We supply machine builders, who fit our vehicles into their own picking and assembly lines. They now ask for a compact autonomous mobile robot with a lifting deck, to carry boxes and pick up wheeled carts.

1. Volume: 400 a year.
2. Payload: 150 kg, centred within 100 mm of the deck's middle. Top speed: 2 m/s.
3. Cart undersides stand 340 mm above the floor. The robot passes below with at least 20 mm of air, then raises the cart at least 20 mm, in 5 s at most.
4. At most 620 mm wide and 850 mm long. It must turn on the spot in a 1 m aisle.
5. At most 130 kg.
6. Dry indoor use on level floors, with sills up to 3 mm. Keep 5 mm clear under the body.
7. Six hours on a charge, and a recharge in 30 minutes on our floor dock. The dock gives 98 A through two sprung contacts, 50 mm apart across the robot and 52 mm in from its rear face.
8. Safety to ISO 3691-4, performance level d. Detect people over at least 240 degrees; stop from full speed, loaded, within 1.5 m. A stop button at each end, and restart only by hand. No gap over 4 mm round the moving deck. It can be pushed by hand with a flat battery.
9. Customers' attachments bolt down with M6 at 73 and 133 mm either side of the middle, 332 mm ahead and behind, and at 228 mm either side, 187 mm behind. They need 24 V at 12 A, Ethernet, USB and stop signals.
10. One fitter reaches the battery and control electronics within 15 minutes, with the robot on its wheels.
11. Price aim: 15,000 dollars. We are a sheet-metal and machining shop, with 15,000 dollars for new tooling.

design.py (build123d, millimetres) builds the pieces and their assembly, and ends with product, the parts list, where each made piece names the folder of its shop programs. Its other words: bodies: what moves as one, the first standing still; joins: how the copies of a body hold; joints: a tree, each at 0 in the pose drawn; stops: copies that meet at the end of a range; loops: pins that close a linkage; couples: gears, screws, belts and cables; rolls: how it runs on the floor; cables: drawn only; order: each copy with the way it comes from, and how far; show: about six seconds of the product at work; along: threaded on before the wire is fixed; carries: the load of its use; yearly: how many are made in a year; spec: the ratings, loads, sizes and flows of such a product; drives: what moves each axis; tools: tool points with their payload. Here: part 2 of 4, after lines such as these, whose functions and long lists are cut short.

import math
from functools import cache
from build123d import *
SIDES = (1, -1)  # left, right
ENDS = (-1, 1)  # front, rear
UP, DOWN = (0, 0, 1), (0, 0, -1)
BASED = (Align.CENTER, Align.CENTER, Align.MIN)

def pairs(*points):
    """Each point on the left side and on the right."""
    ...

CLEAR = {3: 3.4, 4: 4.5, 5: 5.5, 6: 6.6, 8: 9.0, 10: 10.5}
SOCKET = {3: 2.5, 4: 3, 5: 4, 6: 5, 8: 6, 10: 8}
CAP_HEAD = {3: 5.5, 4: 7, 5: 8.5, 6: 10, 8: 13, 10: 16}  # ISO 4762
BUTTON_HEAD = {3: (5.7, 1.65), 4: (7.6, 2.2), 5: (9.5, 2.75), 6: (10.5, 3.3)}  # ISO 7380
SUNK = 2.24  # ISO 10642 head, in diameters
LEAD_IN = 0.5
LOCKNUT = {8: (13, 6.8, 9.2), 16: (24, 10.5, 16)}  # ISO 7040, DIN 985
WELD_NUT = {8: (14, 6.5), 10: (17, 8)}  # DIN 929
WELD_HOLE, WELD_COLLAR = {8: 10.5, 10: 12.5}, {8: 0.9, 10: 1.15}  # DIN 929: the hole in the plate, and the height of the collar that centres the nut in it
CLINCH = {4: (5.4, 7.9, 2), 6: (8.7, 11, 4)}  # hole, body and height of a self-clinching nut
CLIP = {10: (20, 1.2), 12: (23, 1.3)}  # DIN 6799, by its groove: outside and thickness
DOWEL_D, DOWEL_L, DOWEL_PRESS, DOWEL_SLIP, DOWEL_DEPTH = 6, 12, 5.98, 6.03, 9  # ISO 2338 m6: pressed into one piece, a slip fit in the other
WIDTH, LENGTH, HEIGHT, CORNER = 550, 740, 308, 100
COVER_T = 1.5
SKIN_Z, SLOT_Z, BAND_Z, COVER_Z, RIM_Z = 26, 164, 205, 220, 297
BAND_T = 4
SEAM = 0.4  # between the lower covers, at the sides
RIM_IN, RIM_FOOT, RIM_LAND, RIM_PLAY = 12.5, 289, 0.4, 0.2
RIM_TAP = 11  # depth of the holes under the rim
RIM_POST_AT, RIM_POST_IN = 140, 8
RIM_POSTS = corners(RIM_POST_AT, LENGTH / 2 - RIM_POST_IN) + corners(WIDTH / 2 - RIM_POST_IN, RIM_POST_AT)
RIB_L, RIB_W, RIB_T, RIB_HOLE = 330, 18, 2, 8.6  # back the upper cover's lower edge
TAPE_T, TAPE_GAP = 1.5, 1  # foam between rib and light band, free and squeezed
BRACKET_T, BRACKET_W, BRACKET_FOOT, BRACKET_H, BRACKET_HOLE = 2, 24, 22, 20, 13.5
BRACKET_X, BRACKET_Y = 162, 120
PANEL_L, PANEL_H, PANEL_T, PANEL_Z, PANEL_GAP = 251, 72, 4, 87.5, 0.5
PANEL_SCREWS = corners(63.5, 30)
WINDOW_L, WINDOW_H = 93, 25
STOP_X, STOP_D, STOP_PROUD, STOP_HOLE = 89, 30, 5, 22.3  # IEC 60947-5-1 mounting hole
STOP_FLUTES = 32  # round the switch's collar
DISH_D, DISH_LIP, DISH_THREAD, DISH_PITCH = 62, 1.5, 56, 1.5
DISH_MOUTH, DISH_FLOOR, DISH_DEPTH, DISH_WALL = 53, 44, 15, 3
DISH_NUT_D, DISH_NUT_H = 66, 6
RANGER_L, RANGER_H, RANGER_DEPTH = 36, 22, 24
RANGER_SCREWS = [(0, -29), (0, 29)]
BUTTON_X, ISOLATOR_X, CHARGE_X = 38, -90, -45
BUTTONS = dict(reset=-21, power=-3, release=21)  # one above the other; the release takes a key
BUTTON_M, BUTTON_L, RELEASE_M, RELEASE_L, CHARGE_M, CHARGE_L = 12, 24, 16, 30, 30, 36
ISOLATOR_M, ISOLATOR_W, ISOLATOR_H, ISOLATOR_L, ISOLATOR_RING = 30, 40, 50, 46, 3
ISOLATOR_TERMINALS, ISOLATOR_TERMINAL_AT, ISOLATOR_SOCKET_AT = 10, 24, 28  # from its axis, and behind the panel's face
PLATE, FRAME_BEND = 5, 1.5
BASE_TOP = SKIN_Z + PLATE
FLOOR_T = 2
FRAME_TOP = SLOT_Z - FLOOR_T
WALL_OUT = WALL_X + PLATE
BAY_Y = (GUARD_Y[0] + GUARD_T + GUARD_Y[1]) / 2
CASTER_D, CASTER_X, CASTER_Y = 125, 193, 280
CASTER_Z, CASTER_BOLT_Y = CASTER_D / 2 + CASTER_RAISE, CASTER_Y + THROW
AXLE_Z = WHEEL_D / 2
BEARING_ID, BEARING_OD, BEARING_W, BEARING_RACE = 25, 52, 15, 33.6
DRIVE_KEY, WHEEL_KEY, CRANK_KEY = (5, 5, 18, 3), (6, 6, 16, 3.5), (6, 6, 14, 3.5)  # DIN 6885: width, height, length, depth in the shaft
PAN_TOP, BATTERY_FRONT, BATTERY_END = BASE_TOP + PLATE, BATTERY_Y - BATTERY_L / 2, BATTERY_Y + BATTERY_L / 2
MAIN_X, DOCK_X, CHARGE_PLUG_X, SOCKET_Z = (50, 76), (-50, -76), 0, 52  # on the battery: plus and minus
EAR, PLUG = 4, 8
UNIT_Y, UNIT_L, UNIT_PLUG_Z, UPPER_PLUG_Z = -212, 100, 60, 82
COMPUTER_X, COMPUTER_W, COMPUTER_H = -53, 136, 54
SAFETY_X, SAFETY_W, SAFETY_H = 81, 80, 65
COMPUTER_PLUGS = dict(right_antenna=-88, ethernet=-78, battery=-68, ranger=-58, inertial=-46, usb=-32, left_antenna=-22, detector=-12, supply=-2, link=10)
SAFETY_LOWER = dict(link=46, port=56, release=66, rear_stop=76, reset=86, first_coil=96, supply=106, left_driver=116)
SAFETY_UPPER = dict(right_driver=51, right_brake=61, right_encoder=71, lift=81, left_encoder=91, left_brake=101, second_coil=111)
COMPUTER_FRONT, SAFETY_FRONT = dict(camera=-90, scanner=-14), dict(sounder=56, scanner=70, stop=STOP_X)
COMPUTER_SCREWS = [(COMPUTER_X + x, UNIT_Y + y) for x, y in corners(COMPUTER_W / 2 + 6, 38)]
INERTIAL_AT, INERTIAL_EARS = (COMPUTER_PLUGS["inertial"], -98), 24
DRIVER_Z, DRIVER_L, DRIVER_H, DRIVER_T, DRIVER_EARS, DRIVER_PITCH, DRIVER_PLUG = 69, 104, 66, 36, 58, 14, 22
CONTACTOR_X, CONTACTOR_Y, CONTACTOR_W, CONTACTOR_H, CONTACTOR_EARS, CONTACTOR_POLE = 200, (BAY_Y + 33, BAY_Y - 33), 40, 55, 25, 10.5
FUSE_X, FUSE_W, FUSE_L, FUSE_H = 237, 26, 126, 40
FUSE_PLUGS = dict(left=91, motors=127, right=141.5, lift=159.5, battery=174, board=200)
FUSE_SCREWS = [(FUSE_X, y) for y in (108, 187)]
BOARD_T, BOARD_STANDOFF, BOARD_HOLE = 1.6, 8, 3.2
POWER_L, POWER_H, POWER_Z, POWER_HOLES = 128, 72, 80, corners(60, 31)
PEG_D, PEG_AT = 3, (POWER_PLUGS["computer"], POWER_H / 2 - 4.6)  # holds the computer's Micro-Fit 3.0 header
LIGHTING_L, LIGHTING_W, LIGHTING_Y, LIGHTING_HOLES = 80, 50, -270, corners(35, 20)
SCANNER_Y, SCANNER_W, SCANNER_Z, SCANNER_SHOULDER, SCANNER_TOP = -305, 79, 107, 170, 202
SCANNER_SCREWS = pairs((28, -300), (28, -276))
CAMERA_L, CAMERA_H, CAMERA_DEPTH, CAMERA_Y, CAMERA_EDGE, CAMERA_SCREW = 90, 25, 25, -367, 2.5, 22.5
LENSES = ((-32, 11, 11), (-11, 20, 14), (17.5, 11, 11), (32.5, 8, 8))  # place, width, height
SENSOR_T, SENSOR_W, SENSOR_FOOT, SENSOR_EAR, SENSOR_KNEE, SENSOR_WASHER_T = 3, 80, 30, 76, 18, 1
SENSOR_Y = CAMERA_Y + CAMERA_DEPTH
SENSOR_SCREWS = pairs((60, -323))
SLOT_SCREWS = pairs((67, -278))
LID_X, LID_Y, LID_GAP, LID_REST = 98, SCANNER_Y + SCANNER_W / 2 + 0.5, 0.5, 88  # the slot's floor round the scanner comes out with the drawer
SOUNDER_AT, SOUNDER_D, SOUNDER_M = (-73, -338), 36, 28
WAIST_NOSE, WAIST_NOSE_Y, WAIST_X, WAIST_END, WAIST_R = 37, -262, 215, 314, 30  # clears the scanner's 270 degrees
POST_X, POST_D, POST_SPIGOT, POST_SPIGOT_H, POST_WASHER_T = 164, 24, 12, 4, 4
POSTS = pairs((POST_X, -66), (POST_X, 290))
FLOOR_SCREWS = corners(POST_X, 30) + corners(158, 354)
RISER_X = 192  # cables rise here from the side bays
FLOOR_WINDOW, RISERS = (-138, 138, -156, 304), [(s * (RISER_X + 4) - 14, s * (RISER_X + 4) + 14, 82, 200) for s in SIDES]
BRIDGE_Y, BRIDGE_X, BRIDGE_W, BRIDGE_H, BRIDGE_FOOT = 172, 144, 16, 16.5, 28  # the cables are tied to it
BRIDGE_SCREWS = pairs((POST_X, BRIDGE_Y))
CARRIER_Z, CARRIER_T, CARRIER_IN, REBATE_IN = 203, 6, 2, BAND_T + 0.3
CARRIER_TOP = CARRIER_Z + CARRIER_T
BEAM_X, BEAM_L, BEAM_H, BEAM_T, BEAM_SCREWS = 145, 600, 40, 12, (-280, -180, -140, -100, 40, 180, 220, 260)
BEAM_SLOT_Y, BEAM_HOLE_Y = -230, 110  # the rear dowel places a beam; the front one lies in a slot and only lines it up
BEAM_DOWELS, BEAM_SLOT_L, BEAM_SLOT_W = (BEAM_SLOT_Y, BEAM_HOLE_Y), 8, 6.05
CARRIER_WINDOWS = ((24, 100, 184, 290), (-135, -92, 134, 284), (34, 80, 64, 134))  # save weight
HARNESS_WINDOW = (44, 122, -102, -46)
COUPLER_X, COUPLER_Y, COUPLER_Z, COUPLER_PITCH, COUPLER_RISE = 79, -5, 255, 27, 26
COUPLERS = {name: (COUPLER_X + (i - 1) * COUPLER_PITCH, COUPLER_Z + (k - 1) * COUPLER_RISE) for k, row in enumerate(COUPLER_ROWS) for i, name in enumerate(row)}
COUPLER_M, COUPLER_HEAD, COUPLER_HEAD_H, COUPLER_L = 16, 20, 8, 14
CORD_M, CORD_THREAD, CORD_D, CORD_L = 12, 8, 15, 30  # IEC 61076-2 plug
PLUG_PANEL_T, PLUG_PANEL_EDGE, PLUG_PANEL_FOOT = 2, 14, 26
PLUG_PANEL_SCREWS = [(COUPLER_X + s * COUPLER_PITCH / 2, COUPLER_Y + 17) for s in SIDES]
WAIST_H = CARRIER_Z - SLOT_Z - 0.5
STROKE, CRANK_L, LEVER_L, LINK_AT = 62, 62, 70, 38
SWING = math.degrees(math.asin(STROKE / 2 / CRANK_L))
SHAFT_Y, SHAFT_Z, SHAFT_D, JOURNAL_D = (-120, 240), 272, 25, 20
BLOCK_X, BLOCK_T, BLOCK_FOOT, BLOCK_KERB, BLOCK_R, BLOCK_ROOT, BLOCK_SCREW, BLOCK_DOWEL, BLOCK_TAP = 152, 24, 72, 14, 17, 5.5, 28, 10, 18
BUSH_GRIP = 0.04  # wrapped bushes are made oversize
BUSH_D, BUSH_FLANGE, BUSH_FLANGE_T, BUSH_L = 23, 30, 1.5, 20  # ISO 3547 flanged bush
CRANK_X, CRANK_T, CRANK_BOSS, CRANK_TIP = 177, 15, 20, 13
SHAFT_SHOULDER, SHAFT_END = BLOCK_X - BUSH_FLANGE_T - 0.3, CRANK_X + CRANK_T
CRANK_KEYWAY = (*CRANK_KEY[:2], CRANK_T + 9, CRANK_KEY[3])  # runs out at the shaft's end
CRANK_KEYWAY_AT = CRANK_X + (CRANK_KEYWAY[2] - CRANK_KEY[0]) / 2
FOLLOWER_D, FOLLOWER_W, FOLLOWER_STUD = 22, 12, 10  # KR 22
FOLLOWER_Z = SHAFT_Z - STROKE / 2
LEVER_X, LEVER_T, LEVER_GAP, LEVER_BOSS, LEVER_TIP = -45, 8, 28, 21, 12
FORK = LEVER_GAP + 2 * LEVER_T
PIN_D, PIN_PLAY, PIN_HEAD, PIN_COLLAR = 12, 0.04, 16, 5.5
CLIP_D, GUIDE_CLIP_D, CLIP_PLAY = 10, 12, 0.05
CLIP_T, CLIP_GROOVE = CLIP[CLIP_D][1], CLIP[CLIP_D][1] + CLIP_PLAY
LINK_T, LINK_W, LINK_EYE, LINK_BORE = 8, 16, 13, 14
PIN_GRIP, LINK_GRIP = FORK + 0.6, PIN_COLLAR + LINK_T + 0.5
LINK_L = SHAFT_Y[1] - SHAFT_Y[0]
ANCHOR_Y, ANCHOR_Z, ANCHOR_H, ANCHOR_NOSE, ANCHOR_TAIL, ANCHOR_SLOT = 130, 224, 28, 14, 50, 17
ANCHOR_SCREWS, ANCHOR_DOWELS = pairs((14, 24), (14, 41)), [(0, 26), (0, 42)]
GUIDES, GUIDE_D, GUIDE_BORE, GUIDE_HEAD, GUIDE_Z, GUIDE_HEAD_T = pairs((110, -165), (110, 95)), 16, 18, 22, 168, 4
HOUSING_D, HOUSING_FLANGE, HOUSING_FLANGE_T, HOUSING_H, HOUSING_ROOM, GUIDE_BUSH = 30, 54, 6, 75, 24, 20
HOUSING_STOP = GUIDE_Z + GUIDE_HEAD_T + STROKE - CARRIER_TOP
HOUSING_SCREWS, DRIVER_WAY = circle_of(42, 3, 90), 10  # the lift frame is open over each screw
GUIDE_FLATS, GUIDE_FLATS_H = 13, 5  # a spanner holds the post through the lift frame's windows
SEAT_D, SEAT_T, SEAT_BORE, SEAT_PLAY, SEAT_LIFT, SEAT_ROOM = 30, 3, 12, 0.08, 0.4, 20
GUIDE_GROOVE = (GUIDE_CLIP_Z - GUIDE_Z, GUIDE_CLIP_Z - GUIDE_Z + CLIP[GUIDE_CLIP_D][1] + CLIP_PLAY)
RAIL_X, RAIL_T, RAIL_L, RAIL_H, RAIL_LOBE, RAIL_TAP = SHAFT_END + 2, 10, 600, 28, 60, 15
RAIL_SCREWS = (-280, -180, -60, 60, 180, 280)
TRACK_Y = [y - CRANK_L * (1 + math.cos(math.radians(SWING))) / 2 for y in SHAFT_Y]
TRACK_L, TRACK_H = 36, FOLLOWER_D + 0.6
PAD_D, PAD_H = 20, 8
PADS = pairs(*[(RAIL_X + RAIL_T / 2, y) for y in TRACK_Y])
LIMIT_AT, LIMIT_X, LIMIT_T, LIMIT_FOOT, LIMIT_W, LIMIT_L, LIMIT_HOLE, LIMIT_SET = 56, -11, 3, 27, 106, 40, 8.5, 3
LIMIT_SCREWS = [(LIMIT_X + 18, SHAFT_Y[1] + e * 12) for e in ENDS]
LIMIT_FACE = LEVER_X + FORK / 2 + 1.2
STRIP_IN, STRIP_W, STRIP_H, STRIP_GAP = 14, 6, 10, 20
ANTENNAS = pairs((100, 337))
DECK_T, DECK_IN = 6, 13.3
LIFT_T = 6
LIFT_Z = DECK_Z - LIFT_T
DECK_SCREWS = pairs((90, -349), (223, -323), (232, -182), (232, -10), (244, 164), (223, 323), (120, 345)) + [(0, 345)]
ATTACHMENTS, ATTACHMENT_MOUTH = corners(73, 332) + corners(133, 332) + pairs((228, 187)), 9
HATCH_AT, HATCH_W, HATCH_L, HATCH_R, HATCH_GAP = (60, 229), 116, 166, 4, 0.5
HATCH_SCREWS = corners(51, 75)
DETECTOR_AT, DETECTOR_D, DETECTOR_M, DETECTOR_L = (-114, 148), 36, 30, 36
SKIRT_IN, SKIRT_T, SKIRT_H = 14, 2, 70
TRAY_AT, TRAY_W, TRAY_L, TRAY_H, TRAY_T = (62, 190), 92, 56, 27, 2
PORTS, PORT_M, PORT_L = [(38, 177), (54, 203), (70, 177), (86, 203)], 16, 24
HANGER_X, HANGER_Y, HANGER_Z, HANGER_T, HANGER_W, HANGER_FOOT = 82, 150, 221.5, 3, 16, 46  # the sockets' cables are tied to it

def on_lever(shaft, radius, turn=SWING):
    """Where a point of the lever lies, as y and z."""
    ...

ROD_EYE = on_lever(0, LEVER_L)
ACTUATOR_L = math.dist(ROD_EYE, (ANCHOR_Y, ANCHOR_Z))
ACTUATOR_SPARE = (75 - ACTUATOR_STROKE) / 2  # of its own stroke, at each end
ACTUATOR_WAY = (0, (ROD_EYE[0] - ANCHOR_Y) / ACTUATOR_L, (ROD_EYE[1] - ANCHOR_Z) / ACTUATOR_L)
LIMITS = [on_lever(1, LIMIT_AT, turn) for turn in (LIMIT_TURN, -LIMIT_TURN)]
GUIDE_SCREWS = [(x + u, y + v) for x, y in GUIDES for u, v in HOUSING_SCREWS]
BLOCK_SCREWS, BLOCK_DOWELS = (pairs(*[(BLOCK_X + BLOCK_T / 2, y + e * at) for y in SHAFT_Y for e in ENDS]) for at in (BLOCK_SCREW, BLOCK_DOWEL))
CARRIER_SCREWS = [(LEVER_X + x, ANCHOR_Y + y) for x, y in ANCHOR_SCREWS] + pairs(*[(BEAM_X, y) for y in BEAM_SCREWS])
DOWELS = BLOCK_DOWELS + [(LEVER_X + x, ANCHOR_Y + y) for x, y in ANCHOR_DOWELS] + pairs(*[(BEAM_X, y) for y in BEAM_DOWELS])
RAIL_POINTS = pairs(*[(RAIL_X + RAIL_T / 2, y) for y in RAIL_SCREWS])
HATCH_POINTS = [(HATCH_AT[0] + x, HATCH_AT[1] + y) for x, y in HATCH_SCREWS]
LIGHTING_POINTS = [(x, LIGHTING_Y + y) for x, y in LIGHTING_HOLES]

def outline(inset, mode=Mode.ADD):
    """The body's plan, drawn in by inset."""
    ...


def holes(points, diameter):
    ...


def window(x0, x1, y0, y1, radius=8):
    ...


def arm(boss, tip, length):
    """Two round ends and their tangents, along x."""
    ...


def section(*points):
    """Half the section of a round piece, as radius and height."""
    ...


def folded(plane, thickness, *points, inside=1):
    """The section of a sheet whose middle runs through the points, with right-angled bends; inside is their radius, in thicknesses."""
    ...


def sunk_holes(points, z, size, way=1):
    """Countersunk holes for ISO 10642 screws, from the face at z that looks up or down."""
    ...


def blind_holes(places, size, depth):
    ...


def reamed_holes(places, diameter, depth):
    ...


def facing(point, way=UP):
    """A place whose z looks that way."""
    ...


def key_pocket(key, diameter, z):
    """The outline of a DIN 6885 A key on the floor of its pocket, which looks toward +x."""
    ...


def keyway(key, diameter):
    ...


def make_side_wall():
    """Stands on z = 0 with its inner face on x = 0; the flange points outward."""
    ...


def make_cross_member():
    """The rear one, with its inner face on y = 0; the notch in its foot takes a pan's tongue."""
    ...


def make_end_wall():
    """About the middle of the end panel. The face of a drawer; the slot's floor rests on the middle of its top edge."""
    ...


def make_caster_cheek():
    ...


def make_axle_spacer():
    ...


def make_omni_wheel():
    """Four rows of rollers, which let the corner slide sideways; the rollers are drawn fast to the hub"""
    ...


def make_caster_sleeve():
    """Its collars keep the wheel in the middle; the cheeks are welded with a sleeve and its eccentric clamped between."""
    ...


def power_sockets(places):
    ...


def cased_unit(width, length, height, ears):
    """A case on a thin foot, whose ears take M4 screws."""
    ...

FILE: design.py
def make_computer():
    with BuildPart() as computer:
        cased_unit(COMPUTER_W, UNIT_L, COMPUTER_H - 10, [(x - COMPUTER_X, y - UNIT_Y) for x, y in COMPUTER_SCREWS])
        with Locations((0, 0, COMPUTER_H - 10)), GridLocations(10, 0, 14, 1):
            Box(3, UNIT_L, 10, align=BASED)
        for e, plugs in zip(ENDS, (COMPUTER_FRONT, COMPUTER_PLUGS)):
            with Locations(*[(x - COMPUTER_X, e * (UNIT_L + PLUG) / 2, UNIT_PLUG_Z - PAN_TOP) for x in plugs.values()]):
                Box(8, PLUG, 10)
    return computer.part


def make_safety_controller():
    with BuildPart() as controller:
        cased_unit(SAFETY_W, UNIT_L, SAFETY_H, pairs((SAFETY_W / 2 + 6, 0)))
        for e, z, plugs in ((-1, UNIT_PLUG_Z, SAFETY_FRONT), (1, UNIT_PLUG_Z, SAFETY_LOWER), (1, UPPER_PLUG_Z, SAFETY_UPPER)):
            with Locations(*[(x - SAFETY_X, e * (UNIT_L + PLUG) / 2, z - PAN_TOP) for x in plugs.values()]):
                Box(7, PLUG, 10)
    return controller.part


def make_inertial_unit():
    with BuildPart() as unit:
        cased_unit(36, 30, 31, pairs((INERTIAL_EARS, 0)))
        with Locations((0, -15 - PLUG / 2, UNIT_PLUG_Z - PAN_TOP)):
            Box(8, PLUG, 10)
    return unit.part


def make_driver():
    with BuildPart() as driver:
        cased_unit(DRIVER_L, DRIVER_H, DRIVER_T, pairs((DRIVER_EARS, 0)))
        with Locations((0, (DRIVER_H + PLUG) / 2, DRIVER_PLUG)), GridLocations(DRIVER_PITCH, 0, 7, 1):
            Box(12, PLUG, 14)
    return driver.part


def make_contactor():
    with BuildPart() as contactor:
        cased_unit(CONTACTOR_W, CONTACTOR_W, CONTACTOR_H, [(0, e * CONTACTOR_EARS) for e in ENDS])
        with Locations(*[(0, e * CONTACTOR_POLE, CONTACTOR_H) for e in ENDS]):
            Box(34, 12, PLUG, align=BASED)
        with Locations((RISER_X - CONTACTOR_X, 0, CONTACTOR_H)):
            Box(8, 8, PLUG, align=BASED)
    return contactor.part


def make_fuse_block():
    with BuildPart() as block:
        Box(FUSE_W, FUSE_L, FUSE_H, align=BASED)
        with Locations(*[(0, y - BAY_Y, FUSE_H) for y in FUSE_PLUGS.values()]):
            Box(16, 13, PLUG, align=BASED)
        with Locations(*[(0, y - BAY_Y, FUSE_H) for _, y in FUSE_SCREWS]):
            CounterBoreHole(CLEAR[4] / 2, 4.5, FUSE_H - EAR, FUSE_H)
    return block.part


def make_board(length, width, mounting, pegs=()):
    with BuildPart() as board:
        with BuildSketch():
            Rectangle(length, width)
            holes(mounting, BOARD_HOLE)
            if pegs:
                holes(pegs, PEG_D)
        extrude(amount=BOARD_T)
    return board.part


def make_power_board():
    return make_board(POWER_L, POWER_H, POWER_HOLES, [PEG_AT])


def make_lighting_board():
    return make_board(LIGHTING_L, LIGHTING_W, LIGHTING_HOLES)


# Scanner, camera and slot

def make_sensor_bracket():
    """Stands on z = 0: the camera is screwed to its front, the scanner to its top."""
    front, top, back = SENSOR_Y + SENSOR_T / 2, SCANNER_Z - PAN_TOP, SCANNER_Y + 39
    with BuildPart() as bracket:
        extrude(folded(Plane.YZ, SENSOR_T, (SENSOR_Y + SENSOR_FOOT, SENSOR_T / 2), (front, SENSOR_T / 2), (front, top - SENSOR_T / 2), (back, top - SENSOR_T / 2)), SENSOR_EAR, both=True)
        with BuildSketch(Plane.XY.offset(SENSOR_KNEE)):
            with Locations(*pairs((SENSOR_W, 2 * SLOT_SCREWS[0][1] - back))):
                Rectangle(SENSOR_W, SENSOR_W, align=(Align.CENTER, Align.MAX))
        extrude(amount=top, mode=Mode.SUBTRACT)
        blind_holes([(x, y, top) for x, y in SCANNER_SCREWS], CLEAR[4], SENSOR_T)
        blind_holes([(x, y, top) for x, y in SLOT_SCREWS], CLINCH[4][0], SENSOR_T)
        blind_holes([(x, y, SENSOR_T) for x, y in SENSOR_SCREWS], CLEAR[5], SENSOR_T)
        blind_holes([facing((s * CAMERA_SCREW, SENSOR_Y, PANEL_Z - PAN_TOP), (0, -1, 0)) for s in SIDES], CLEAR[3], SENSOR_T)
    return bracket.part


def make_scanner():
    shoulder, top = SCANNER_SHOULDER - SCANNER_Z, SCANNER_TOP - SCANNER_Z
    with BuildPart() as scanner:
        with BuildSketch():
            RectangleRounded(SCANNER_W, SCANNER_W, 5)
        extrude(amount=shoulder)
        chamfer(scanner.edges().group_by(Axis.Z)[-1], 2.5)
        revolve(section((0, shoulder), (18, shoulder), (18, shoulder + 11), (29, top - 8), (33, top - 8), (33, top), (0, top)), Axis.Z)
        with Locations((0, SCANNER_W / 2 - 5, shoulder)):
            Box(66, 5, top - shoulder, align=BASED)
        with Locations(*[(s * 14, (SCANNER_W + PLUG) / 2, 18) for s in SIDES]):
            Box(12, PLUG, 12)
        blind_holes([facing((x, y - SCANNER_Y, 0), DOWN) for x, y in SCANNER_SCREWS], 4, 8)
    return scanner.part


def make_camera():
    """Its face lies on z = 0."""
    with BuildPart() as camera:
        with BuildSketch():
            SlotOverall(CAMERA_L, CAMERA_H)
        extrude(amount=-CAMERA_DEPTH)
        chamfer(camera.edges().group_by(Axis.Z)[-1], CAMERA_EDGE)
        with BuildSketch():
            SlotOverall(CAMERA_L - 9, CAMERA_H - 9)
        extrude(amount=-2, mode=Mode.SUBTRACT)
        blind_holes([facing((s * CAMERA_SCREW, 0, -CAMERA_DEPTH), DOWN) for s in SIDES], 3, 5)
    return camera.part


def make_camera_glass():
    with BuildPart() as glass:
        with BuildSketch():
            SlotOverall(CAMERA_L - 9, CAMERA_H - 9)
        extrude(amount=-2)
        with BuildSketch():
            for x, width, height in LENSES:
                with Locations((x, 0)):
                    SlotOverall(width, height) if width > height else Circle(width / 2)
                    Circle(height / 4, mode=Mode.SUBTRACT)
        extrude(amount=-1.2, mode=Mode.SUBTRACT)
    return glass.part


def waist_plan(inset, mode=Mode.ADD):
    slant = inset * math.tan(math.pi / 8)
    left = [(WAIST_NOSE - slant, WAIST_NOSE_Y + inset), (WAIST_X - inset, WAIST_NOSE_Y + WAIST_X - WAIST_NOSE + slant), (WAIST_X - inset, WAIST_END - inset)]
    plan = Face(Wire.make_polygon(left + [(-x, y) for x, y in reversed(left)]))
    add(plan.fillet_2d(WAIST_R - inset, plan.vertices()), mode=mode)


def make_waist():
    with BuildPart() as waist:
        with BuildSketch():
            waist_plan(0)
            waist_plan(FLOOR_T, Mode.SUBTRACT)
        extrude(amount=WAIST_H)
    return waist.part


def make_slot_floor():
    with BuildPart() as floor:
        with BuildSketch():
            outline(COVER_T + 0.3)
            for sides in (FLOOR_WINDOW, *RISERS):
                window(*sides)
            window(-LID_X, LID_X, -LENGTH, LID_Y, 3)
            holes(POSTS, POST_D + 0.4)
            holes(FLOOR_SCREWS + BRIDGE_SCREWS, CLEAR[4])
        extrude(amount=FLOOR_T)
    return floor.part


def make_scanner_lid():
    front, back = COVER_T + 0.3 - LENGTH / 2, LID_Y - LID_GAP
    with BuildPart() as lid:
        with BuildSketch():
            with Locations((0, (front + back) / 2)):
                RectangleRounded(2 * (LID_X - LID_GAP), back - front, 3 - LID_GAP)
            window(-SCANNER_W / 2 - 1, SCANNER_W / 2 + 1, SCANNER_Y - SCANNER_W / 2 - 1, 0, 5)
            holes(SLOT_SCREWS, CLEAR[4])
            holes([SOUNDER_AT], SOUNDER_M + 0.4)
        extrude(amount=FLOOR_T)
    return lid.part


def make_cable_bridge():
    low, high = FLOOR_T / 2, BRIDGE_H - FLOOR_T / 2
    half = [(BRIDGE_X, high), (BRIDGE_X, low), (BRIDGE_X + BRIDGE_FOOT, low)]
    with BuildPart() as bridge:
        extrude(folded(Plane.XZ, FLOOR_T, *[(-x, z) for x, z in reversed(half)], *half), BRIDGE_W / 2, both=True)
        blind_holes([(x, 0, FLOOR_T) for x, _ in BRIDGE_SCREWS], CLEAR[4], FLOOR_T)
    return bridge.part


def make_post():
    """The slot floor locates its foot, and its spigot locates the carrier."""
    bore, outside, spigot, high = CLEAR[8] / 2, POST_D / 2, POST_SPIGOT / 2, CARRIER_Z - FRAME_TOP
    top = high + POST_SPIGOT_H
    with BuildPart() as post:
        revolve(section((bore, 0), (outside - 0.5, 0), (outside, 0.5), (outside, high - 0.5), (outside - 0.5, high), (spigot, high), (spigot, top - 0.5),
                        (spigot - 0.5, top), (bore, top)), Axis.Z)
    return post.part


# Carrier and lift

def make_carrier():
    with BuildPart() as carrier:
        with BuildSketch():
            outline(CARRIER_IN)
            window(LEVER_X - 29, 26, -176, ANCHOR_Y - 18)  # actuator
            window(LEVER_X, 36, ROD_EYE[0] - 20, ROD_EYE[0] + 20)  # the rod's pin goes in here
            window(LEVER_X - 29, LEVER_X + 28, SHAFT_Y[1] - 52, SHAFT_Y[1] + 52)  # rear levers
            for sides in (HARNESS_WINDOW, *CARRIER_WINDOWS):
                window(*sides)
            holes(GUIDES, HOUSING_ROOM + 2)
            holes(POSTS, POST_SPIGOT + 0.6)
            holes(DOWELS, DOWEL_PRESS)
            holes(BLOCK_SCREWS, CLINCH[6][0])
            holes(ANTENNAS, CLEAR[10])
            holes(GUIDE_SCREWS + PADS, 5)
            holes(LIMIT_SCREWS + PLUG_PANEL_SCREWS, 4)
            holes(LIGHTING_POINTS, 3)
        extrude(amount=CARRIER_T)
        with BuildSketch(Plane.XY.offset(BAND_Z - CARRIER_Z)):
            outline(0)
            outline(REBATE_IN, Mode.SUBTRACT)
        extrude(amount=CARRIER_T, mode=Mode.SUBTRACT)
        sunk_holes(CARRIER_SCREWS, 0, 6, -1)
        sunk_holes(RIM_POSTS, 0, 4, -1)
    return carrier.part


def make_beam():
    """Stands on edge on z = 0. The two beams carry the lift's forces to the posts, and keep the carrier off the scanner."""
    with BuildPart() as beam:
        Box(BEAM_T, BEAM_L, BEAM_H, align=BASED)
        with BuildSketch():
            with Locations((0, BEAM_SLOT_Y)):
                SlotOverall(BEAM_SLOT_L, BEAM_SLOT_W, rotation=90)
        extrude(amount=DOWEL_DEPTH, mode=Mode.SUBTRACT)
        chamfer(beam.faces().sort_by(Axis.Z)[0].inner_wires()[0].edges(), LEAD_IN)
        blind_holes([facing((0, y, 0), DOWN) for y in BEAM_SCREWS], 6, BLOCK_TAP)
        reamed_holes([facing((0, BEAM_HOLE_Y, 0), DOWN)], DOWEL_SLIP, DOWEL_DEPTH)
    return beam.part


def make_bearing_block():
    """Its foot lies on y = 0, and the shaft runs along z. It stands on two dowels, and is screwed down from above."""
    high = SHAFT_Z - CARRIER_TOP
    with BuildPart() as block:
        with BuildSketch() as plan:
            Rectangle(BLOCK_FOOT, BLOCK_KERB, align=(Align.CENTER, Align.MIN))
            Rectangle(2 * BLOCK_R, high, align=(Align.CENTER, Align.MIN))
            fillet(plan.vertices().filter_by(lambda v: abs(v.X) < BLOCK_R + 1 and abs(v.Y - BLOCK_KERB) < 1), BLOCK_ROOT)
            with Locations((0, high)):
                Circle(BLOCK_R)
            holes([(0, high)], BUSH_D)
        extrude(amount=BLOCK_T)
        chamfer(block.edges().filter_by(GeomType.CIRCLE).filter_by(lambda e: abs(2 * e.radius - BUSH_D) < 0.01).sort_by(Axis.Z)[0], LEAD_IN)
        blind_holes([facing((s * BLOCK_SCREW, 0, BLOCK_T / 2), (0, -1, 0)) for s in SIDES], CLEAR[6], BLOCK_KERB)
        reamed_holes([facing((s * BLOCK_DOWEL, 0, BLOCK_T / 2), (0, -1, 0)) for s in SIDES], DOWEL_SLIP, DOWEL_DEPTH)
    return block.part


def make_actuator_anchor():
    """Stands on z = 0, below its pin."""
    with BuildPart() as anchor:
        with BuildSketch():
            with Locations((0, (ANCHOR_TAIL - ANCHOR_NOSE) / 2)):
                RectangleRounded(FORK, ANCHOR_NOSE + ANCHOR_TAIL, 3)
            window(-ANCHOR_SLOT / 2, ANCHOR_SLOT / 2, -2 * ANCHOR_NOSE, 17, 5.5)
            holes(ANCHOR_SCREWS, 6)
        extrude(amount=ANCHOR_H)
        reamed_holes([facing((FORK / 2, 0, ANCHOR_Z - CARRIER_TOP), (1, 0, 0))], PIN_D, FORK)
        reamed_holes([facing((x, y, 0), DOWN) for x, y in ANCHOR_DOWELS], DOWEL_SLIP, DOWEL_DEPTH)
    return anchor.part


def make_lift_shaft():
    journal = JOURNAL_D / 2 - 0.02
    half = [(SHAFT_D / 2, SHAFT_SHOULDER), (journal, SHAFT_SHOULDER), (journal, SHAFT_END - 0.5), (journal - 0.5, SHAFT_END), (0, SHAFT_END)]
    with BuildPart() as shaft:
        revolve(section(*[(r, -z) for r, z in reversed(half)], *half), Axis.Z)
        for s in SIDES:
            extrude(key_pocket(CRANK_KEYWAY, JOURNAL_D, s * CRANK_KEYWAY_AT), 5, mode=Mode.SUBTRACT)
    return shaft.part


def make_lever():
    with BuildPart() as lever:
        with BuildSketch():
            arm(LEVER_BOSS, LEVER_TIP, LEVER_L)
            holes([(0, 0)], SHAFT_D + 0.2)
        extrude(amount=LEVER_T)
        reamed_holes([facing((LINK_AT, 0, 0), DOWN), (LEVER_L, 0, LEVER_T)], PIN_D, LEVER_T)
    return lever.part


def make_crank():
    """The set screw bears on the key, across from the arm."""
    with BuildPart() as crank:
        with BuildSketch():
            with Locations(Rot(0, 0, 180)):
                arm(CRANK_BOSS, CRANK_TIP, CRANK_L)
            keyway(CRANK_KEY, JOURNAL_D)
        extrude(amount=CRANK_T)
        reamed_holes([facing((0, 0, 0), DOWN)], JOURNAL_D, CRANK_T)
        reamed_holes([(-CRANK_L, 0, CRANK_T)], FOLLOWER_STUD, CRANK_T)
        blind_holes([facing((CRANK_BOSS, 0, CRANK_T / 2), (1, 0, 0))], 6, CRANK_BOSS - 5)
    return crank.part


def make_link():
    with BuildPart() as link:
        with BuildSketch() as plan:
            Rectangle(LINK_L, LINK_W)
            with Locations(*pairs((LINK_L / 2, 0))):
                Circle(LINK_EYE)
            fillet(plan.vertices().filter_by(lambda v: abs(abs(v.Y) - LINK_W / 2) < 0.01), 20)
        extrude(amount=LINK_T)
        reamed_holes([facing((s * LINK_L / 2, 0, 0), DOWN) for s in SIDES], LINK_BORE, LINK_T)
    return link.part


def pin_end(start, way):
    """The groove for an E-clip and the pin's tip, from start on."""
    pin, far = (PIN_D - PIN_PLAY) / 2, start + way * CLIP_GROOVE
    return [(pin, start), (CLIP_D / 2, start), (CLIP_D / 2, far), (pin, far), (pin, start + way * 3.5), (pin - 0.5, start + way * 4), (0, start + way * 4)]


def make_actuator_pin():
    with BuildPart() as pin:
        revolve(section((0, -3), (PIN_HEAD / 2, -3), (PIN_HEAD / 2, 0), ((PIN_D - PIN_PLAY) / 2, 0), *pin_end(PIN_GRIP, 1)), Axis.Z)
    return pin.part


def make_link_pin():
    """Its collar stands between lever and link."""
    shank = (PIN_D - PIN_PLAY) / 2
    with BuildPart() as pin:
        revolve(section(*reversed(pin_end(-LINK_GRIP, -1)), (shank, -PIN_COLLAR), (PIN_HEAD / 2, -PIN_COLLAR), (PIN_HEAD / 2, 0), (shank, 0),
                        *pin_end(PIN_GRIP, 1)), Axis.Z)
    return pin.part


def make_guide_post():
    shank, spigot, high, (low, top) = GUIDE_D / 2 - 0.03, (SEAT_BORE - SEAT_PLAY) / 2, LIFT_Z - GUIDE_Z, GUIDE_GROOVE
    shoulder = high - SEAT_T - SEAT_LIFT
    with BuildPart() as post:
        revolve(section((0, 0), (GUIDE_HEAD / 2, 0), (GUIDE_HEAD / 2, GUIDE_HEAD_T), (shank, GUIDE_HEAD_T), (shank, low), (GUIDE_CLIP_D / 2, low), (GUIDE_CLIP_D / 2, top),
                        (shank, top), (shank, shoulder - 1), (shank - 0.5, shoulder), (spigot, shoulder), (spigot, high - 0.3), (spigot - 0.3, high), (0, high)), Axis.Z)
        with Locations(*[(0, s * (GUIDE_FLATS + GUIDE_D) / 2, shoulder - GUIDE_FLATS_H) for s in SIDES]):
            Box(GUIDE_D, GUIDE_D, GUIDE_FLATS_H, align=BASED, mode=Mode.SUBTRACT)
        blind_holes([(0, 0, high)], 6, BLOCK_TAP)
    return post.part


def make_guide_seat():
    with BuildPart() as seat:
        Cylinder(SEAT_D / 2, SEAT_T, align=BASED)
        reamed_holes([facing((0, 0, 0), DOWN)], SEAT_BORE, SEAT_T)
    return seat.part


def make_guide_housing():
    room, bore, tube = HOUSING_ROOM / 2, GUIDE_BORE / 2, HOUSING_D / 2
    with BuildPart() as housing:
        revolve(section((room, 0), (HOUSING_FLANGE / 2, 0), (HOUSING_FLANGE / 2, HOUSING_FLANGE_T), (tube, HOUSING_FLANGE_T), (tube, HOUSING_H - 1), (tube - 1, HOUSING_H),
                        (bore + 0.5, HOUSING_H), (bore, HOUSING_H - 0.5), (bore, HOUSING_STOP), (room, HOUSING_STOP)), Axis.Z)
        blind_holes([(x, y, HOUSING_FLANGE_T) for x, y in HOUSING_SCREWS], CLEAR[5], HOUSING_FLANGE_T)
    return housing.part

def make_rail():
    """Its top edge lies on y = 0; the cam followers run in its two slots."""
    low = CARRIER_TOP + PAD_H - LIFT_Z
    flank = (-low - RAIL_H) / 2
    lobes = [p for y in TRACK_Y for p in ((y - RAIL_LOBE / 2 - flank, -RAIL_H), (y - RAIL_LOBE / 2, low), (y + RAIL_LOBE / 2, low), (y + RAIL_LOBE / 2 + flank, -RAIL_H))]
    with BuildPart() as rail:
        with BuildSketch() as plan:
            Polygon((-RAIL_L / 2, 0), (-RAIL_L / 2, -RAIL_H), *lobes, (RAIL_L / 2, -RAIL_H), (RAIL_L / 2, 0), align=None)
            fillet(plan.vertices().filter_by(lambda v: v.Y < -1), 8)
            with Locations(*[(y, FOLLOWER_Z - LIFT_Z + (FOLLOWER_D - TRACK_H) / 2) for y in TRACK_Y]):
                SlotOverall(TRACK_L, TRACK_H, mode=Mode.SUBTRACT)
        extrude(amount=RAIL_T)
        blind_holes([facing((y, 0, RAIL_T / 2), (0, 1, 0)) for y in RAIL_SCREWS], 5, RAIL_TAP)
    return rail.part


def make_switch_bracket():
    high = LIMITS[0][1] - CARRIER_TOP
    with BuildPart() as bracket:
        extrude(folded(Plane.XZ, LIMIT_T, (LIMIT_FOOT, LIMIT_T / 2), (LIMIT_T / 2, LIMIT_T / 2), (LIMIT_T / 2, high + 12)), LIMIT_W / 2, both=True)
        blind_holes([(x - LIMIT_X, y - SHAFT_Y[1], LIMIT_T) for x, y in LIMIT_SCREWS], CLEAR[4], LIMIT_T)
        with BuildSketch(Plane.YZ):
            with Locations(*[(y - SHAFT_Y[1], high) for y, _ in LIMITS]):
                SlotOverall(LIMIT_HOLE + 2 * LIMIT_SET, LIMIT_HOLE)
        extrude(amount=LIMIT_T, mode=Mode.SUBTRACT)
    return bracket.part


def make_plug_panel():
    """Stands on z = 0, with the couplers' heads on y = 0 and its foot toward +y."""
    middle, high = PLUG_PANEL_T / 2, COUPLER_Z + COUPLER_RISE + PLUG_PANEL_EDGE - CARRIER_TOP
    with BuildPart() as panel:
        extrude(folded(Plane.YZ, PLUG_PANEL_T, (PLUG_PANEL_FOOT, middle), (-middle, middle), (-middle, high)), COUPLER_PITCH + PLUG_PANEL_EDGE, both=True)
        blind_holes([facing((x - COUPLER_X, 0, z - CARRIER_TOP), (0, 1, 0)) for x, z in COUPLERS.values()], COUPLER_M + 0.4, PLUG_PANEL_T)
        blind_holes([(x - COUPLER_X, y - COUPLER_Y, PLUG_PANEL_T) for x, y in PLUG_PANEL_SCREWS], CLEAR[4], PLUG_PANEL_T)
    return panel.part


def make_coupler():
    """It takes a plug from each side."""
    with BuildPart() as coupler:
        panel_fitting(COUPLER_HEAD, COUPLER_HEAD_H, COUPLER_M, COUPLER_L)
        blind_holes([(0, 0, COUPLER_HEAD_H), facing((0, 0, -COUPLER_L), DOWN)], CORD_M, CORD_THREAD + 1)
    return coupler.part


def make_limit_switch():
    with BuildPart() as switch:
        Cylinder(4, LIMIT_L, align=BASED)
    return switch.part


def make_actuator_case():
    """About its rear eye; the rod leaves along z."""
    with BuildPart() as case:
        with BuildSketch(Plane.YZ):
            with Locations((0, 7)):
                SlotOverall(38, 24, rotation=90)
            holes([(0, 0)], PIN_D)
        extrude(amount=ANCHOR_SLOT / 2 - 0.25, both=True)
        with BuildSketch(Plane.XY.offset(22)):
            with Locations((21, 0)):
                SlotOverall(84, 42)
        extrude(amount=34)
        with Locations((0, 0, 56)):
            Cylinder(16, ACTUATOR_L - 78, align=BASED)
        with Locations((42, 0, 56)):
            Cylinder(20, 85, align=BASED)
        blind_holes([(0, 0, ACTUATOR_L - 22)], 20.1, ACTUATOR_L - 82)
    return case.part


def make_actuator_rod():
    with BuildPart() as rod:
        with Locations((0, 0, 60 + ACTUATOR_SPARE)):
            Cylinder(10, ACTUATOR_L - 60 - ACTUATOR_SPARE, align=BASED)
        with Locations(facing((0, 0, ACTUATOR_L), (1, 0, 0))):
            Cylinder(11, LEVER_GAP - 1)
            Cylinder(PIN_D / 2, LEVER_GAP, mode=Mode.SUBTRACT)
    return rod.part


def make_follower_stud():
    with BuildPart() as stud:
        revolve(section((0, -23), (5, -23), (5, 0), (8.5, 0), (8.5, 0.5), (7, 0.5), (7, 12.7), (8.5, 12.7), (8.5, 13.2), (0, 13.2)), Axis.Z)
        hex_socket(13.2, 5, 4)
    return stud.part


def make_strip(side):
    """A quarter of the ring of lights."""
    with BuildPart() as strip:
        with BuildSketch():
            outline(STRIP_IN)
            outline(STRIP_IN + STRIP_W, Mode.SUBTRACT)
            with Locations((side * (STRIP_GAP + WIDTH / 2), -STRIP_GAP - LENGTH / 2)):
                Rectangle(WIDTH, LENGTH, mode=Mode.INTERSECT)
        extrude(amount=STRIP_H)
    return strip.part


# Deck

def make_lift_frame():
    with BuildPart() as frame:
        with BuildSketch():
            outline(SKIRT_IN + SKIRT_T)
            inner = RAIL_X - 6
            for x0, x1, y0, y1 in ((-inner, inner, -316, -182), (-inner, inner, -148, 78), (-84, inner, 112, 140), (-inner, -8, 178, 316), (128, inner, 160, 316), (22, 102, 164, 294)):
                window(x0, x1, y0, y1, 10)
            for s in SIDES:
                for y0, y1 in ((-296, -200), (-164, -28), (8, 146), (205, 296)):
                    window(s * 214, s * 243, y0, y1, 10)
            with Locations(*[(x + u, y + v + math.copysign(3.5, v)) for x, y in GUIDES for u, v in HOUSING_SCREWS]):
                SlotCenterToCenter(7, DRIVER_WAY, rotation=90, mode=Mode.SUBTRACT)
            holes(DECK_SCREWS + HATCH_POINTS, 4)
            holes(ATTACHMENTS, 6)
            holes([DETECTOR_AT], DETECTOR_M + 0.4)
            holes(GUIDES, SEAT_ROOM)
        extrude(amount=LIFT_T)
        sunk_holes(RAIL_POINTS, LIFT_T, 5)
    return frame.part


def make_hoop(inset, thickness, height):
    with BuildPart() as hoop:
        with BuildSketch():
            outline(inset)
            outline(inset + thickness, Mode.SUBTRACT)
        extrude(amount=height)
    return hoop.part


def make_skirt():
    return make_hoop(SKIRT_IN, SKIRT_T, SKIRT_H)


def make_port_tray():
    side = (TRAY_W - TRAY_T) / 2
    with BuildPart() as tray:
        extrude(folded(Plane.XZ, TRAY_T, (-side, TRAY_H), (-side, TRAY_T / 2), (side, TRAY_T / 2), (side, TRAY_H)), TRAY_L / 2, both=True)
        blind_holes([(x - TRAY_AT[0], y - TRAY_AT[1], TRAY_T) for x, y in PORTS], PORT_M + 0.4, TRAY_T)
    return tray.part


def make_cable_hanger():
    """Hangs from z = 0, with its foot toward -x."""
    middle, foot = HANGER_T / 2, HANGER_Z - LIFT_Z - HANGER_T / 2
    with BuildPart() as hanger:
        extrude(folded(Plane.XZ, HANGER_T, (middle, 0), (middle, foot), (-HANGER_FOOT, foot)), HANGER_W / 2, both=True)
    return hanger.part


def make_deck():
    with BuildPart() as deck:
        with BuildSketch():
            outline(DECK_IN)
            with Locations(HATCH_AT):
                RectangleRounded(HATCH_W + 2 * HATCH_GAP, HATCH_L + 2 * HATCH_GAP, HATCH_R + HATCH_GAP, mode=Mode.SUBTRACT)
            holes([DETECTOR_AT], DETECTOR_D + 1)
        extrude(amount=DECK_T)
        sunk_holes(DECK_SCREWS, DECK_T, 4)
        with Locations(*[(x, y, DECK_T) for x, y in ATTACHMENTS]):
            CounterSinkHole(CLEAR[6] / 2, ATTACHMENT_MOUTH / 2, counter_sink_angle=90)
    return deck.part


def make_hatch():
    with BuildPart() as hatch:
        with BuildSketch():
            RectangleRounded(HATCH_W, HATCH_L, HATCH_R)
        extrude(amount=DECK_T)
        sunk_holes(HATCH_SCREWS, DECK_T, 4)
    return hatch.part


# Covers

def make_light_band():
    return make_hoop(0, BAND_T, COVER_Z - BAND_Z)


def make_upper_cover():
    return make_hoop(0, COVER_T, RIM_Z - COVER_Z)


def make_cover_rib():
    """Its back lies on y = 0, against the upper cover; the rim's standoffs pass through it."""
    with BuildPart() as rib:
        with BuildSketch():
            Rectangle(RIB_L, RIB_W, align=(Align.CENTER, Align.MIN))
            holes(pairs((RIM_POST_AT, RIM_POST_IN - COVER_T)), RIB_HOLE)
        extrude(amount=RIB_T)
    return rib.part


# The rim's section, as inset and height: its spigot stands inside the upper cover
RIM_SECTION = [(0, RIM_Z), (0, RIM_Z + RIM_LAND), (HEIGHT - RIM_Z - RIM_LAND, HEIGHT), (RIM_IN, HEIGHT), (RIM_IN, RIM_FOOT), (COVER_T + RIM_PLAY, RIM_FOOT), (COVER_T + RIM_PLAY, RIM_Z)]


def make_rim():
    """Its ends butt in the middle of the rear; drawn closed"""
    with BuildPart() as rim:
        with BuildSketch():
            outline(0)
        extrude(amount=HEIGHT - RIM_FOOT)
        chamfer(rim.edges().group_by(Axis.Z)[-1], HEIGHT - RIM_Z - RIM_LAND)
        with BuildSketch():
            outline(-1)
            outline(COVER_T + RIM_PLAY, Mode.SUBTRACT)
        extrude(amount=RIM_Z - RIM_FOOT, mode=Mode.SUBTRACT)
        with BuildSketch():
            outline(RIM_IN)
        extrude(amount=HEIGHT - RIM_FOOT, mode=Mode.SUBTRACT)
        blind_holes([facing((x, y, 0), DOWN) for x, y in RIM_POSTS], 4, RIM_TAP)
    return rim.part


def make_lower_cover():
    with BuildPart() as cover:
        with BuildSketch():
            outline(0)
            outline(COVER_T, Mode.SUBTRACT)
            with Locations((0, -SEAM / 2)):
                Rectangle(2 * WIDTH, LENGTH, align=(Align.CENTER, Align.MIN), mode=Mode.SUBTRACT)
        extrude(amount=SLOT_Z - SKIN_Z)
        with BuildSketch(Plane.XZ.offset(LENGTH / 2)):
            with Locations((0, PANEL_Z - SKIN_Z)):
                SlotOverall(PANEL_L + 2 * PANEL_GAP, PANEL_H + 2 * PANEL_GAP)
        extrude(amount=-COVER_T, mode=Mode.SUBTRACT)
    return cover.part


def make_cover_bracket():
    """Its back lies on x = 0, against the cover."""
    middle = BRACKET_T / 2
    with BuildPart() as bracket:
        extrude(folded(Plane.XZ, BRACKET_T, (BRACKET_FOOT, middle), (middle, middle), (middle, BRACKET_H)), BRACKET_W / 2, both=True)
        blind_holes([(BRACKET_HOLE, 0, BRACKET_T)], CLINCH[4][0], BRACKET_T)
    return bracket.part


def panel_plan():
    SlotOverall(PANEL_L, PANEL_H)
    holes([(STOP_X, 0)], DISH_THREAD + 0.4)


def make_front_panel():
    """Like all that sits in the panels, it has the outer face on z = 0."""
    with BuildPart() as panel:
        with BuildSketch():
            panel_plan()
            SlotOverall(WINDOW_L, WINDOW_H, mode=Mode.SUBTRACT)
        extrude(amount=-PANEL_T)
        sunk_holes(PANEL_SCREWS, 0, 4)
    return panel.part


def make_rear_panel():
    with BuildPart() as panel:
        with BuildSketch():
            panel_plan()
            RectangleRounded(RANGER_L + 2, RANGER_H + 2, 5, mode=Mode.SUBTRACT)
            holes([(BUTTON_X, BUTTONS[name]) for name in ("power", "reset")], BUTTON_M + 0.4)
            holes([(BUTTON_X, BUTTONS["release"])], RELEASE_M + 0.4)
            for x, size in ((ISOLATOR_X, ISOLATOR_M), (CHARGE_X, CHARGE_M)):
                holes([(x, 0)], size + 0.4)
        extrude(amount=-PANEL_T)
        sunk_holes(PANEL_SCREWS, 0, 4)
    return panel.part


def make_stop_dish():
    rim, thread, back = DISH_D / 2, DISH_THREAD / 2, -DISH_DEPTH - DISH_WALL
    with BuildPart() as dish:
        revolve(section((STOP_HOLE / 2, back), (thread - 1, back), (thread, back + 1), (thread, 0), (rim, 0), (rim, DISH_LIP - 1), (rim - 1, DISH_LIP),
                        (DISH_MOUTH / 2 + 1, DISH_LIP), (DISH_MOUTH / 2, DISH_LIP - 1), (DISH_FLOOR / 2, -DISH_DEPTH), (STOP_HOLE / 2, -DISH_DEPTH)), Axis.Z)
    return dish.part


def make_dish_nut():
    bore, outside = DISH_THREAD / 2, DISH_NUT_D / 2
    with BuildPart() as nut:
        revolve(section((bore, 0), (outside, 0), (outside, DISH_NUT_H - 0.5), (outside - 0.5, DISH_NUT_H), (bore, DISH_NUT_H)), Axis.Z)
    return nut.part


def make_stop_switch():
    """It bears on the floor of the dish, at z = 0."""
    with BuildPart() as switch:
        revolve(section((0, -32), (11, -32), (11, 0), (STOP_D / 2, 0), (STOP_D / 2, 7), (8.05, 7), (8.05, -6), (0, -6)), Axis.Z)
        with PolarLocations(STOP_D / 2 + 0.2, STOP_FLUTES):
            Cylinder(0.9, 7, align=BASED, mode=Mode.SUBTRACT)
    return switch.part


def make_stop_button():
    top, rim = DISH_DEPTH + STOP_PROUD, STOP_D / 2
    with BuildPart() as button:
        with BuildSketch(Plane.XZ):
            with BuildLine():
                Polyline((0, top), (0, -2), (8, -2), (8, 11), (rim, 11), (rim, top - 3))
                TangentArc((0, top), (rim, top - 3), tangent=(1, 0))
            make_face()
        revolve(axis=Axis.Z)
    return button.part


def make_ranger():
    ears = -PANEL_T - PLATE
    with BuildPart() as ranger:
        with BuildSketch(Plane.XY.offset(-1)):
            RectangleRounded(RANGER_L, RANGER_H, 4)
        extrude(amount=-RANGER_DEPTH)
        with BuildSketch(Plane.XY.offset(ears)):
            SlotOverall(2 * RANGER_SCREWS[1][1] + 14, 14, rotation=90)
            holes(RANGER_SCREWS, CLEAR[4])
        extrude(amount=-EAR)
        blind_holes([(s * 8, 0, -1) for s in SIDES], 10, 1)
    return ranger.part


def panel_fitting(head, height, thread, length):
    """A head on z = 0, and a threaded body behind the panel."""
    revolve(section((0, -length), (thread / 2, -length), (thread / 2, 0), (head / 2, 0), (head / 2, height - 0.5), (head / 2 - 0.5, height), (0, height)), Axis.Z)


def make_fitting(head, height, thread, length, mouth=0, depth=0):
    with BuildPart() as fitting:
        panel_fitting(head, height, thread, length)
        if mouth:
            blind_holes([(0, 0, height)], mouth, depth)
    return fitting.part


def make_release_switch():
    """Its key stays with the service staff."""
    with BuildPart() as switch:
        panel_fitting(19, 3, RELEASE_M, RELEASE_L)
        with Locations((0, 0, 3)):
            Box(2, 8, 16, mode=Mode.SUBTRACT)
    return switch.part


def make_isolator():
    """Its handle is sunk, so that nothing stands out past the stop button. The battery's leads go into box terminals on top; the robot's plug into its side."""
    with BuildPart() as isolator:
        with BuildSketch(Plane.XY.offset(-PANEL_T)):
            RectangleRounded(ISOLATOR_W, ISOLATOR_H, 2)
        extrude(amount=PANEL_T - ISOLATOR_L)
        with Locations((0, 0, -PANEL_T)):
            Cylinder(ISOLATOR_M / 2, PANEL_T + ISOLATOR_RING, align=BASED)
        with BuildSketch(Plane.XY.offset(ISOLATOR_RING)):
            Circle(12)
            Rectangle(6, 24, mode=Mode.SUBTRACT)
        extrude(amount=-10, mode=Mode.SUBTRACT)
        power_sockets([facing((-ISOLATOR_W / 2, s * ISOLATOR_H / 4, -ISOLATOR_SOCKET_AT), (-1, 0, 0)) for s in SIDES])
        blind_holes([facing((s * ISOLATOR_TERMINALS, ISOLATOR_H / 2 - 8, -ISOLATOR_L), DOWN) for s in SIDES], 7, 8)  # the terminals' screws
    return isolator.part


# Standard parts

def hex_socket(top, across, depth):
    with BuildSketch(Plane.XY.offset(top)) as socket:
        RegularPolygon(across / 2, 6, major_radius=False)
    extrude(socket.sketch, -depth, mode=Mode.SUBTRACT)


def shank(size, length):
    return [(0, -length), (size / 2 - 0.35, -length), (size / 2, -length + 0.35)]


@cache
def make_cap_screw(size, length):
    head = CAP_HEAD[size] / 2
    with BuildPart() as screw:
        revolve(section(*shank(size, length), (size / 2, 0), (head, 0), (head, 0.9 * size), (head - 0.1 * size, size), (0, size)), Axis.Z)
        hex_socket(size, SOCKET[size], 0.55 * size)
    return screw.part


@cache
def make_button_screw(size, length):
    head, high = BUTTON_HEAD[size][0] / 2, BUTTON_HEAD[size][1]
    with BuildPart() as screw:
        revolve(section(*shank(size, length), (size / 2, 0), (head, 0), (head, 0.15 * high), (0.9 * head, 0.4 * high), (0.45 * head, high), (0, high)), Axis.Z)
        hex_socket(high, 0.62 * size, 0.6 * high)
    return screw.part


@cache
def make_sunk_screw(size, length):
    head = SUNK * size / 2
    with BuildPart() as screw:
        revolve(section(*shank(size, length), (size / 2, size / 2 - head), (head, 0), (0, 0)), Axis.Z)
        hex_socket(0, 0.62 * size, 0.44 * size)
    return screw.part


def make_hex_bolt(size, length, across, height):
    with BuildPart() as bolt:
        revolve(section(*shank(size, length), (size / 2, 0), (0, 0)), Axis.Z)
        with BuildSketch():
            RegularPolygon(across / 2, 6, major_radius=False)
        extrude(amount=height)
    return bolt.part


def make_dowel():
    with BuildPart() as dowel:
        Cylinder(DOWEL_D / 2, DOWEL_L, align=BASED)
        chamfer(dowel.edges().filter_by(GeomType.CIRCLE), 0.6)
    return dowel.part


def make_set_screw(size, length):
    with BuildPart() as screw:
        revolve(section((0, -length), (size / 3, -length), (size / 2, -length + size / 6), (size / 2, 0), (0, 0)), Axis.Z)
        hex_socket(0, size / 2, size / 2)
    return screw.part


def make_nut(size, across, height, insert=0):
    with BuildPart() as nut:
        with BuildSketch():
            RegularPolygon(across / 2, 6, major_radius=False)
        extrude(amount=height)
        if insert:
            Cylinder(0.46 * across, insert, align=BASED)
        Hole(size / 2)
    return nut.part


def make_weld_nut(size):
    """As welded down on z = 0, with its collar in the plate's hole."""
    across, height = WELD_NUT[size]
    with BuildPart() as nut:
        with BuildSketch():
            RegularPolygon(across / 2, 6, major_radius=False)
        extrude(amount=height - WELD_COLLAR[size])
        with Locations((0, 0, -WELD_COLLAR[size])):
            Cylinder(WELD_HOLE[size] / 2 - 0.05, WELD_COLLAR[size], align=BASED)
        Hole(size / 2)
    return nut.part


def make_ring(bore, outside, length):
    with BuildPart() as ring:
        Cylinder(outside / 2, length, align=BASED)
        Hole(bore / 2)
    return ring.part


def make_flanged_bush():
    bore, outside, flange = JOURNAL_D / 2, (BUSH_D + BUSH_GRIP) / 2, BUSH_FLANGE / 2
    with BuildPart() as bush:
        revolve(section((bore, -BUSH_FLANGE_T), (flange, -BUSH_FLANGE_T), (flange, 0), (outside, 0), (outside, BUSH_L), (bore, BUSH_L)), Axis.Z)
    return bush.part


def make_clinch_nut(size):
    hole, body, high = CLINCH[size]
    with BuildPart() as nut:
        revolve(section((size / 2, -0.9), (hole / 2, -0.9), (hole / 2, 0), (body / 2, 0), (body / 2, high), (size / 2, high)), Axis.Z)
    return nut.part


def make_standoff(size, across, length, stud):
    """Hexagon on z = 0, with a stud below and a tapped hole above."""
    with BuildPart() as standoff:
        with BuildSketch():
            RegularPolygon(across / 2, 6, major_radius=False)
        extrude(amount=length)
        with Locations((0, 0, -stud)):
            Cylinder(size / 2, stud, align=BASED)
        blind_holes([(0, 0, length)], size, min(length - 2, 10))
    return standoff.part


def make_clip(groove):
    outside, thickness = CLIP[groove]
    jaw = [(0, 0.42 * groove), (0.4 * groove, 0.42 * groove), (outside / 2 + 1, 0.6 * groove)]
    with BuildPart() as clip:
        with BuildSketch():
            Circle(outside / 2)
            holes([(0, 0)], groove)
            Polygon(*[(x, -y) for x, y in jaw], *reversed(jaw), align=None, mode=Mode.SUBTRACT)
        extrude(amount=thickness)
    return clip.part


def make_key(key, diameter):
    with BuildPart() as bar:
        extrude(key_pocket(key, diameter, 0), key[1])
    return bar.part


def make_bar(length, width, height):
    with BuildPart() as bar:
        Box(length, width, height, align=BASED)
    return bar.part


def make_edging(x0, x1, y0, y1, sheet):
    """Lines a cable window whose face is on z = 0; its second lip is left off"""
    with BuildPart() as edging:
        for grow, amount in ((0, -sheet), (2, 1)):
            with BuildSketch():
                with Locations(((x0 + x1) / 2, (y0 + y1) / 2)):
                    RectangleRounded(x1 - x0 + 2 * grow, y1 - y0 + 2 * grow, 8 + grow)
                window(x0 + 1, x1 - 1, y0 + 1, y1 - 1, 7)
            extrude(amount=amount)
    return edging.part


# Places
TURNED = Rot(0, 0, 180)
FRONT = Location(Plane((0, -LENGTH / 2, PANEL_Z), (1, 0, 0), (0, -1, 0)))
REAR = TURNED * FRONT
AXLES = [Location(Plane((0, 0, AXLE_Z), (0, -1, 0), (s, 0, 0))) for s in SIDES]
CASTERS = [(s, e) for e in ENDS for s in SIDES]
KEY_WAY = (0, math.cos(math.radians(SWING)), math.sin(math.radians(SWING)))
LEVER_WAY = (0, math.sin(math.radians(SWING)), -math.cos(math.radians(SWING)))
CRANKS = [Location(Plane((s * CRANK_X, y, SHAFT_Z), KEY_WAY, (s, 0, 0))) for y in SHAFT_Y for s in SIDES]
FOLLOWERS = [crank * Pos(-CRANK_L, 0, CRANK_T) for crank in CRANKS]
ACTUATOR = Location(Plane((LEVER_X, ANCHOR_Y, ANCHOR_Z), (1, 0, 0), ACTUATOR_WAY))
LINK_PINS = [Location(Plane((LEVER_X - FORK / 2, *on_lever(k, LINK_AT)), (0, 1, 0), (1, 0, 0))) for k in (0, 1)]
ACTUATOR_PINS = [Location(Plane((LEVER_X + FORK / 2, *at), DOWN, (-1, 0, 0))) for at in (ROD_EYE, (ANCHOR_Y, ANCHOR_Z))]
BRACKETS = [turn * place for turn in (Pos(), TURNED) for s in SIDES for place in
            (Location((s * BRACKET_X, COVER_T - LENGTH / 2, BASE_TOP), (0, 0, 90)), Location((s * (WIDTH / 2 - COVER_T), -BRACKET_Y, BASE_TOP), (0, 0, 90 + 90 * s)))]
RIBS = [Rot(0, 0, 90 * k) * Pos(0, COVER_T - across / 2, COVER_Z + TAPE_GAP) for k, across in enumerate((LENGTH, WIDTH) * 2)]
KEY_TOP = JOURNAL_D / 2 - CRANK_KEY[3] + CRANK_KEY[1]
STOPS = [end * Pos(STOP_X, 0, 0) for end in (FRONT, REAR)]
BEHIND = Pos(0, 0, -PANEL_T) * Rot(180, 0, 0)


def on_wall(side, y, z):
    return Location(Plane((side * WALL_OUT, y, z), (0, side, 0), (side, 0, 0)))


def on_caster(side, end, x, way=1, y=CASTER_Y):
    return Location(Plane((side * x, end * y, CASTER_Z), DOWN, (way * side, 0, 0)))


def spread(piece, points, z, way=UP, within=Pos()):
    """A copy at each point of a level."""
    return [within * facing((x, y, z), way) * piece for x, y in points]


def both(piece, z=0, way=UP):
    """A copy in each drive unit."""
    return [axle * Pos(0, 0, z) * (Rot(180, 0, 0) if way == DOWN else Pos()) * piece for axle in AXLES]


def each(places, piece, shift=Pos()):
    return [place * shift * piece for place in places]


POWER = on_wall(1, BAY_Y, POWER_Z)
BATTERY_SOCKETS = {x: Location(Plane((x, BATTERY_END, SOCKET_Z), UP, (0, 1, 0))) for x in (*MAIN_X, *DOCK_X, CHARGE_PLUG_X)}
ISOLATOR_SIDE, ISOLATOR_SOCKET_Y = ISOLATOR_W / 2 - ISOLATOR_X, LENGTH / 2 - ISOLATOR_SOCKET_AT
ISOLATOR_SOCKETS = [Location(Plane((ISOLATOR_SIDE, ISOLATOR_SOCKET_Y, PANEL_Z + s * ISOLATOR_H / 4), (0, -1, 0), (1, 0, 0))) for s in SIDES]
COUPLER_PLACES = {name: Location(Plane((x, COUPLER_Y, z), UP, (0, 1, 0))) for name, (x, z) in COUPLERS.items()}

if __name__ == "__main__":
    side_wall, cross_member, end_wall, cheek = make_side_wall(), make_cross_member(), make_end_wall(), make_caster_cheek()
    inner_ring, outer_ring, spacer = make_ring(BEARING_ID, BEARING_RACE, BEARING_W), make_ring(BEARING_RACE, BEARING_OD, BEARING_W), make_axle_spacer()
    omni_wheel, sleeve = make_omni_wheel(), make_caster_sleeve()
    locknut, weld_nut = {size: make_nut(size, *sizes) for size, sizes in LOCKNUT.items()}, {size: make_weld_nut(size) for size in WELD_NUT}
    driver, board_standoff, clip = make_driver(), make_standoff(3, 5.5, BOARD_STANDOFF, 5), make_clip(CLIP_D)
    block, shaft, lever, rail, guide_bush = make_bearing_block(), make_lift_shaft(), make_lever(), make_rail(), make_ring(GUIDE_D, GUIDE_BORE + BUSH_GRIP, GUIDE_BUSH)
    port, limit_nut, large_nut = make_fitting(22, 10, PORT_M, PORT_L, 15, 8), make_nut(8, 13, 4), make_nut(30, 36, 5)
    blocks = [Location(Plane((s * BLOCK_X, y, CARRIER_TOP), (0, s, 0), (s, 0, 0))) for y in SHAFT_Y for s in SIDES]
    limits = [facing((LIMIT_FACE, y, z), (1, 0, 0)) for y, z in LIMITS]
    ends, halves = (FRONT, REAR), (Pos(), TURNED)
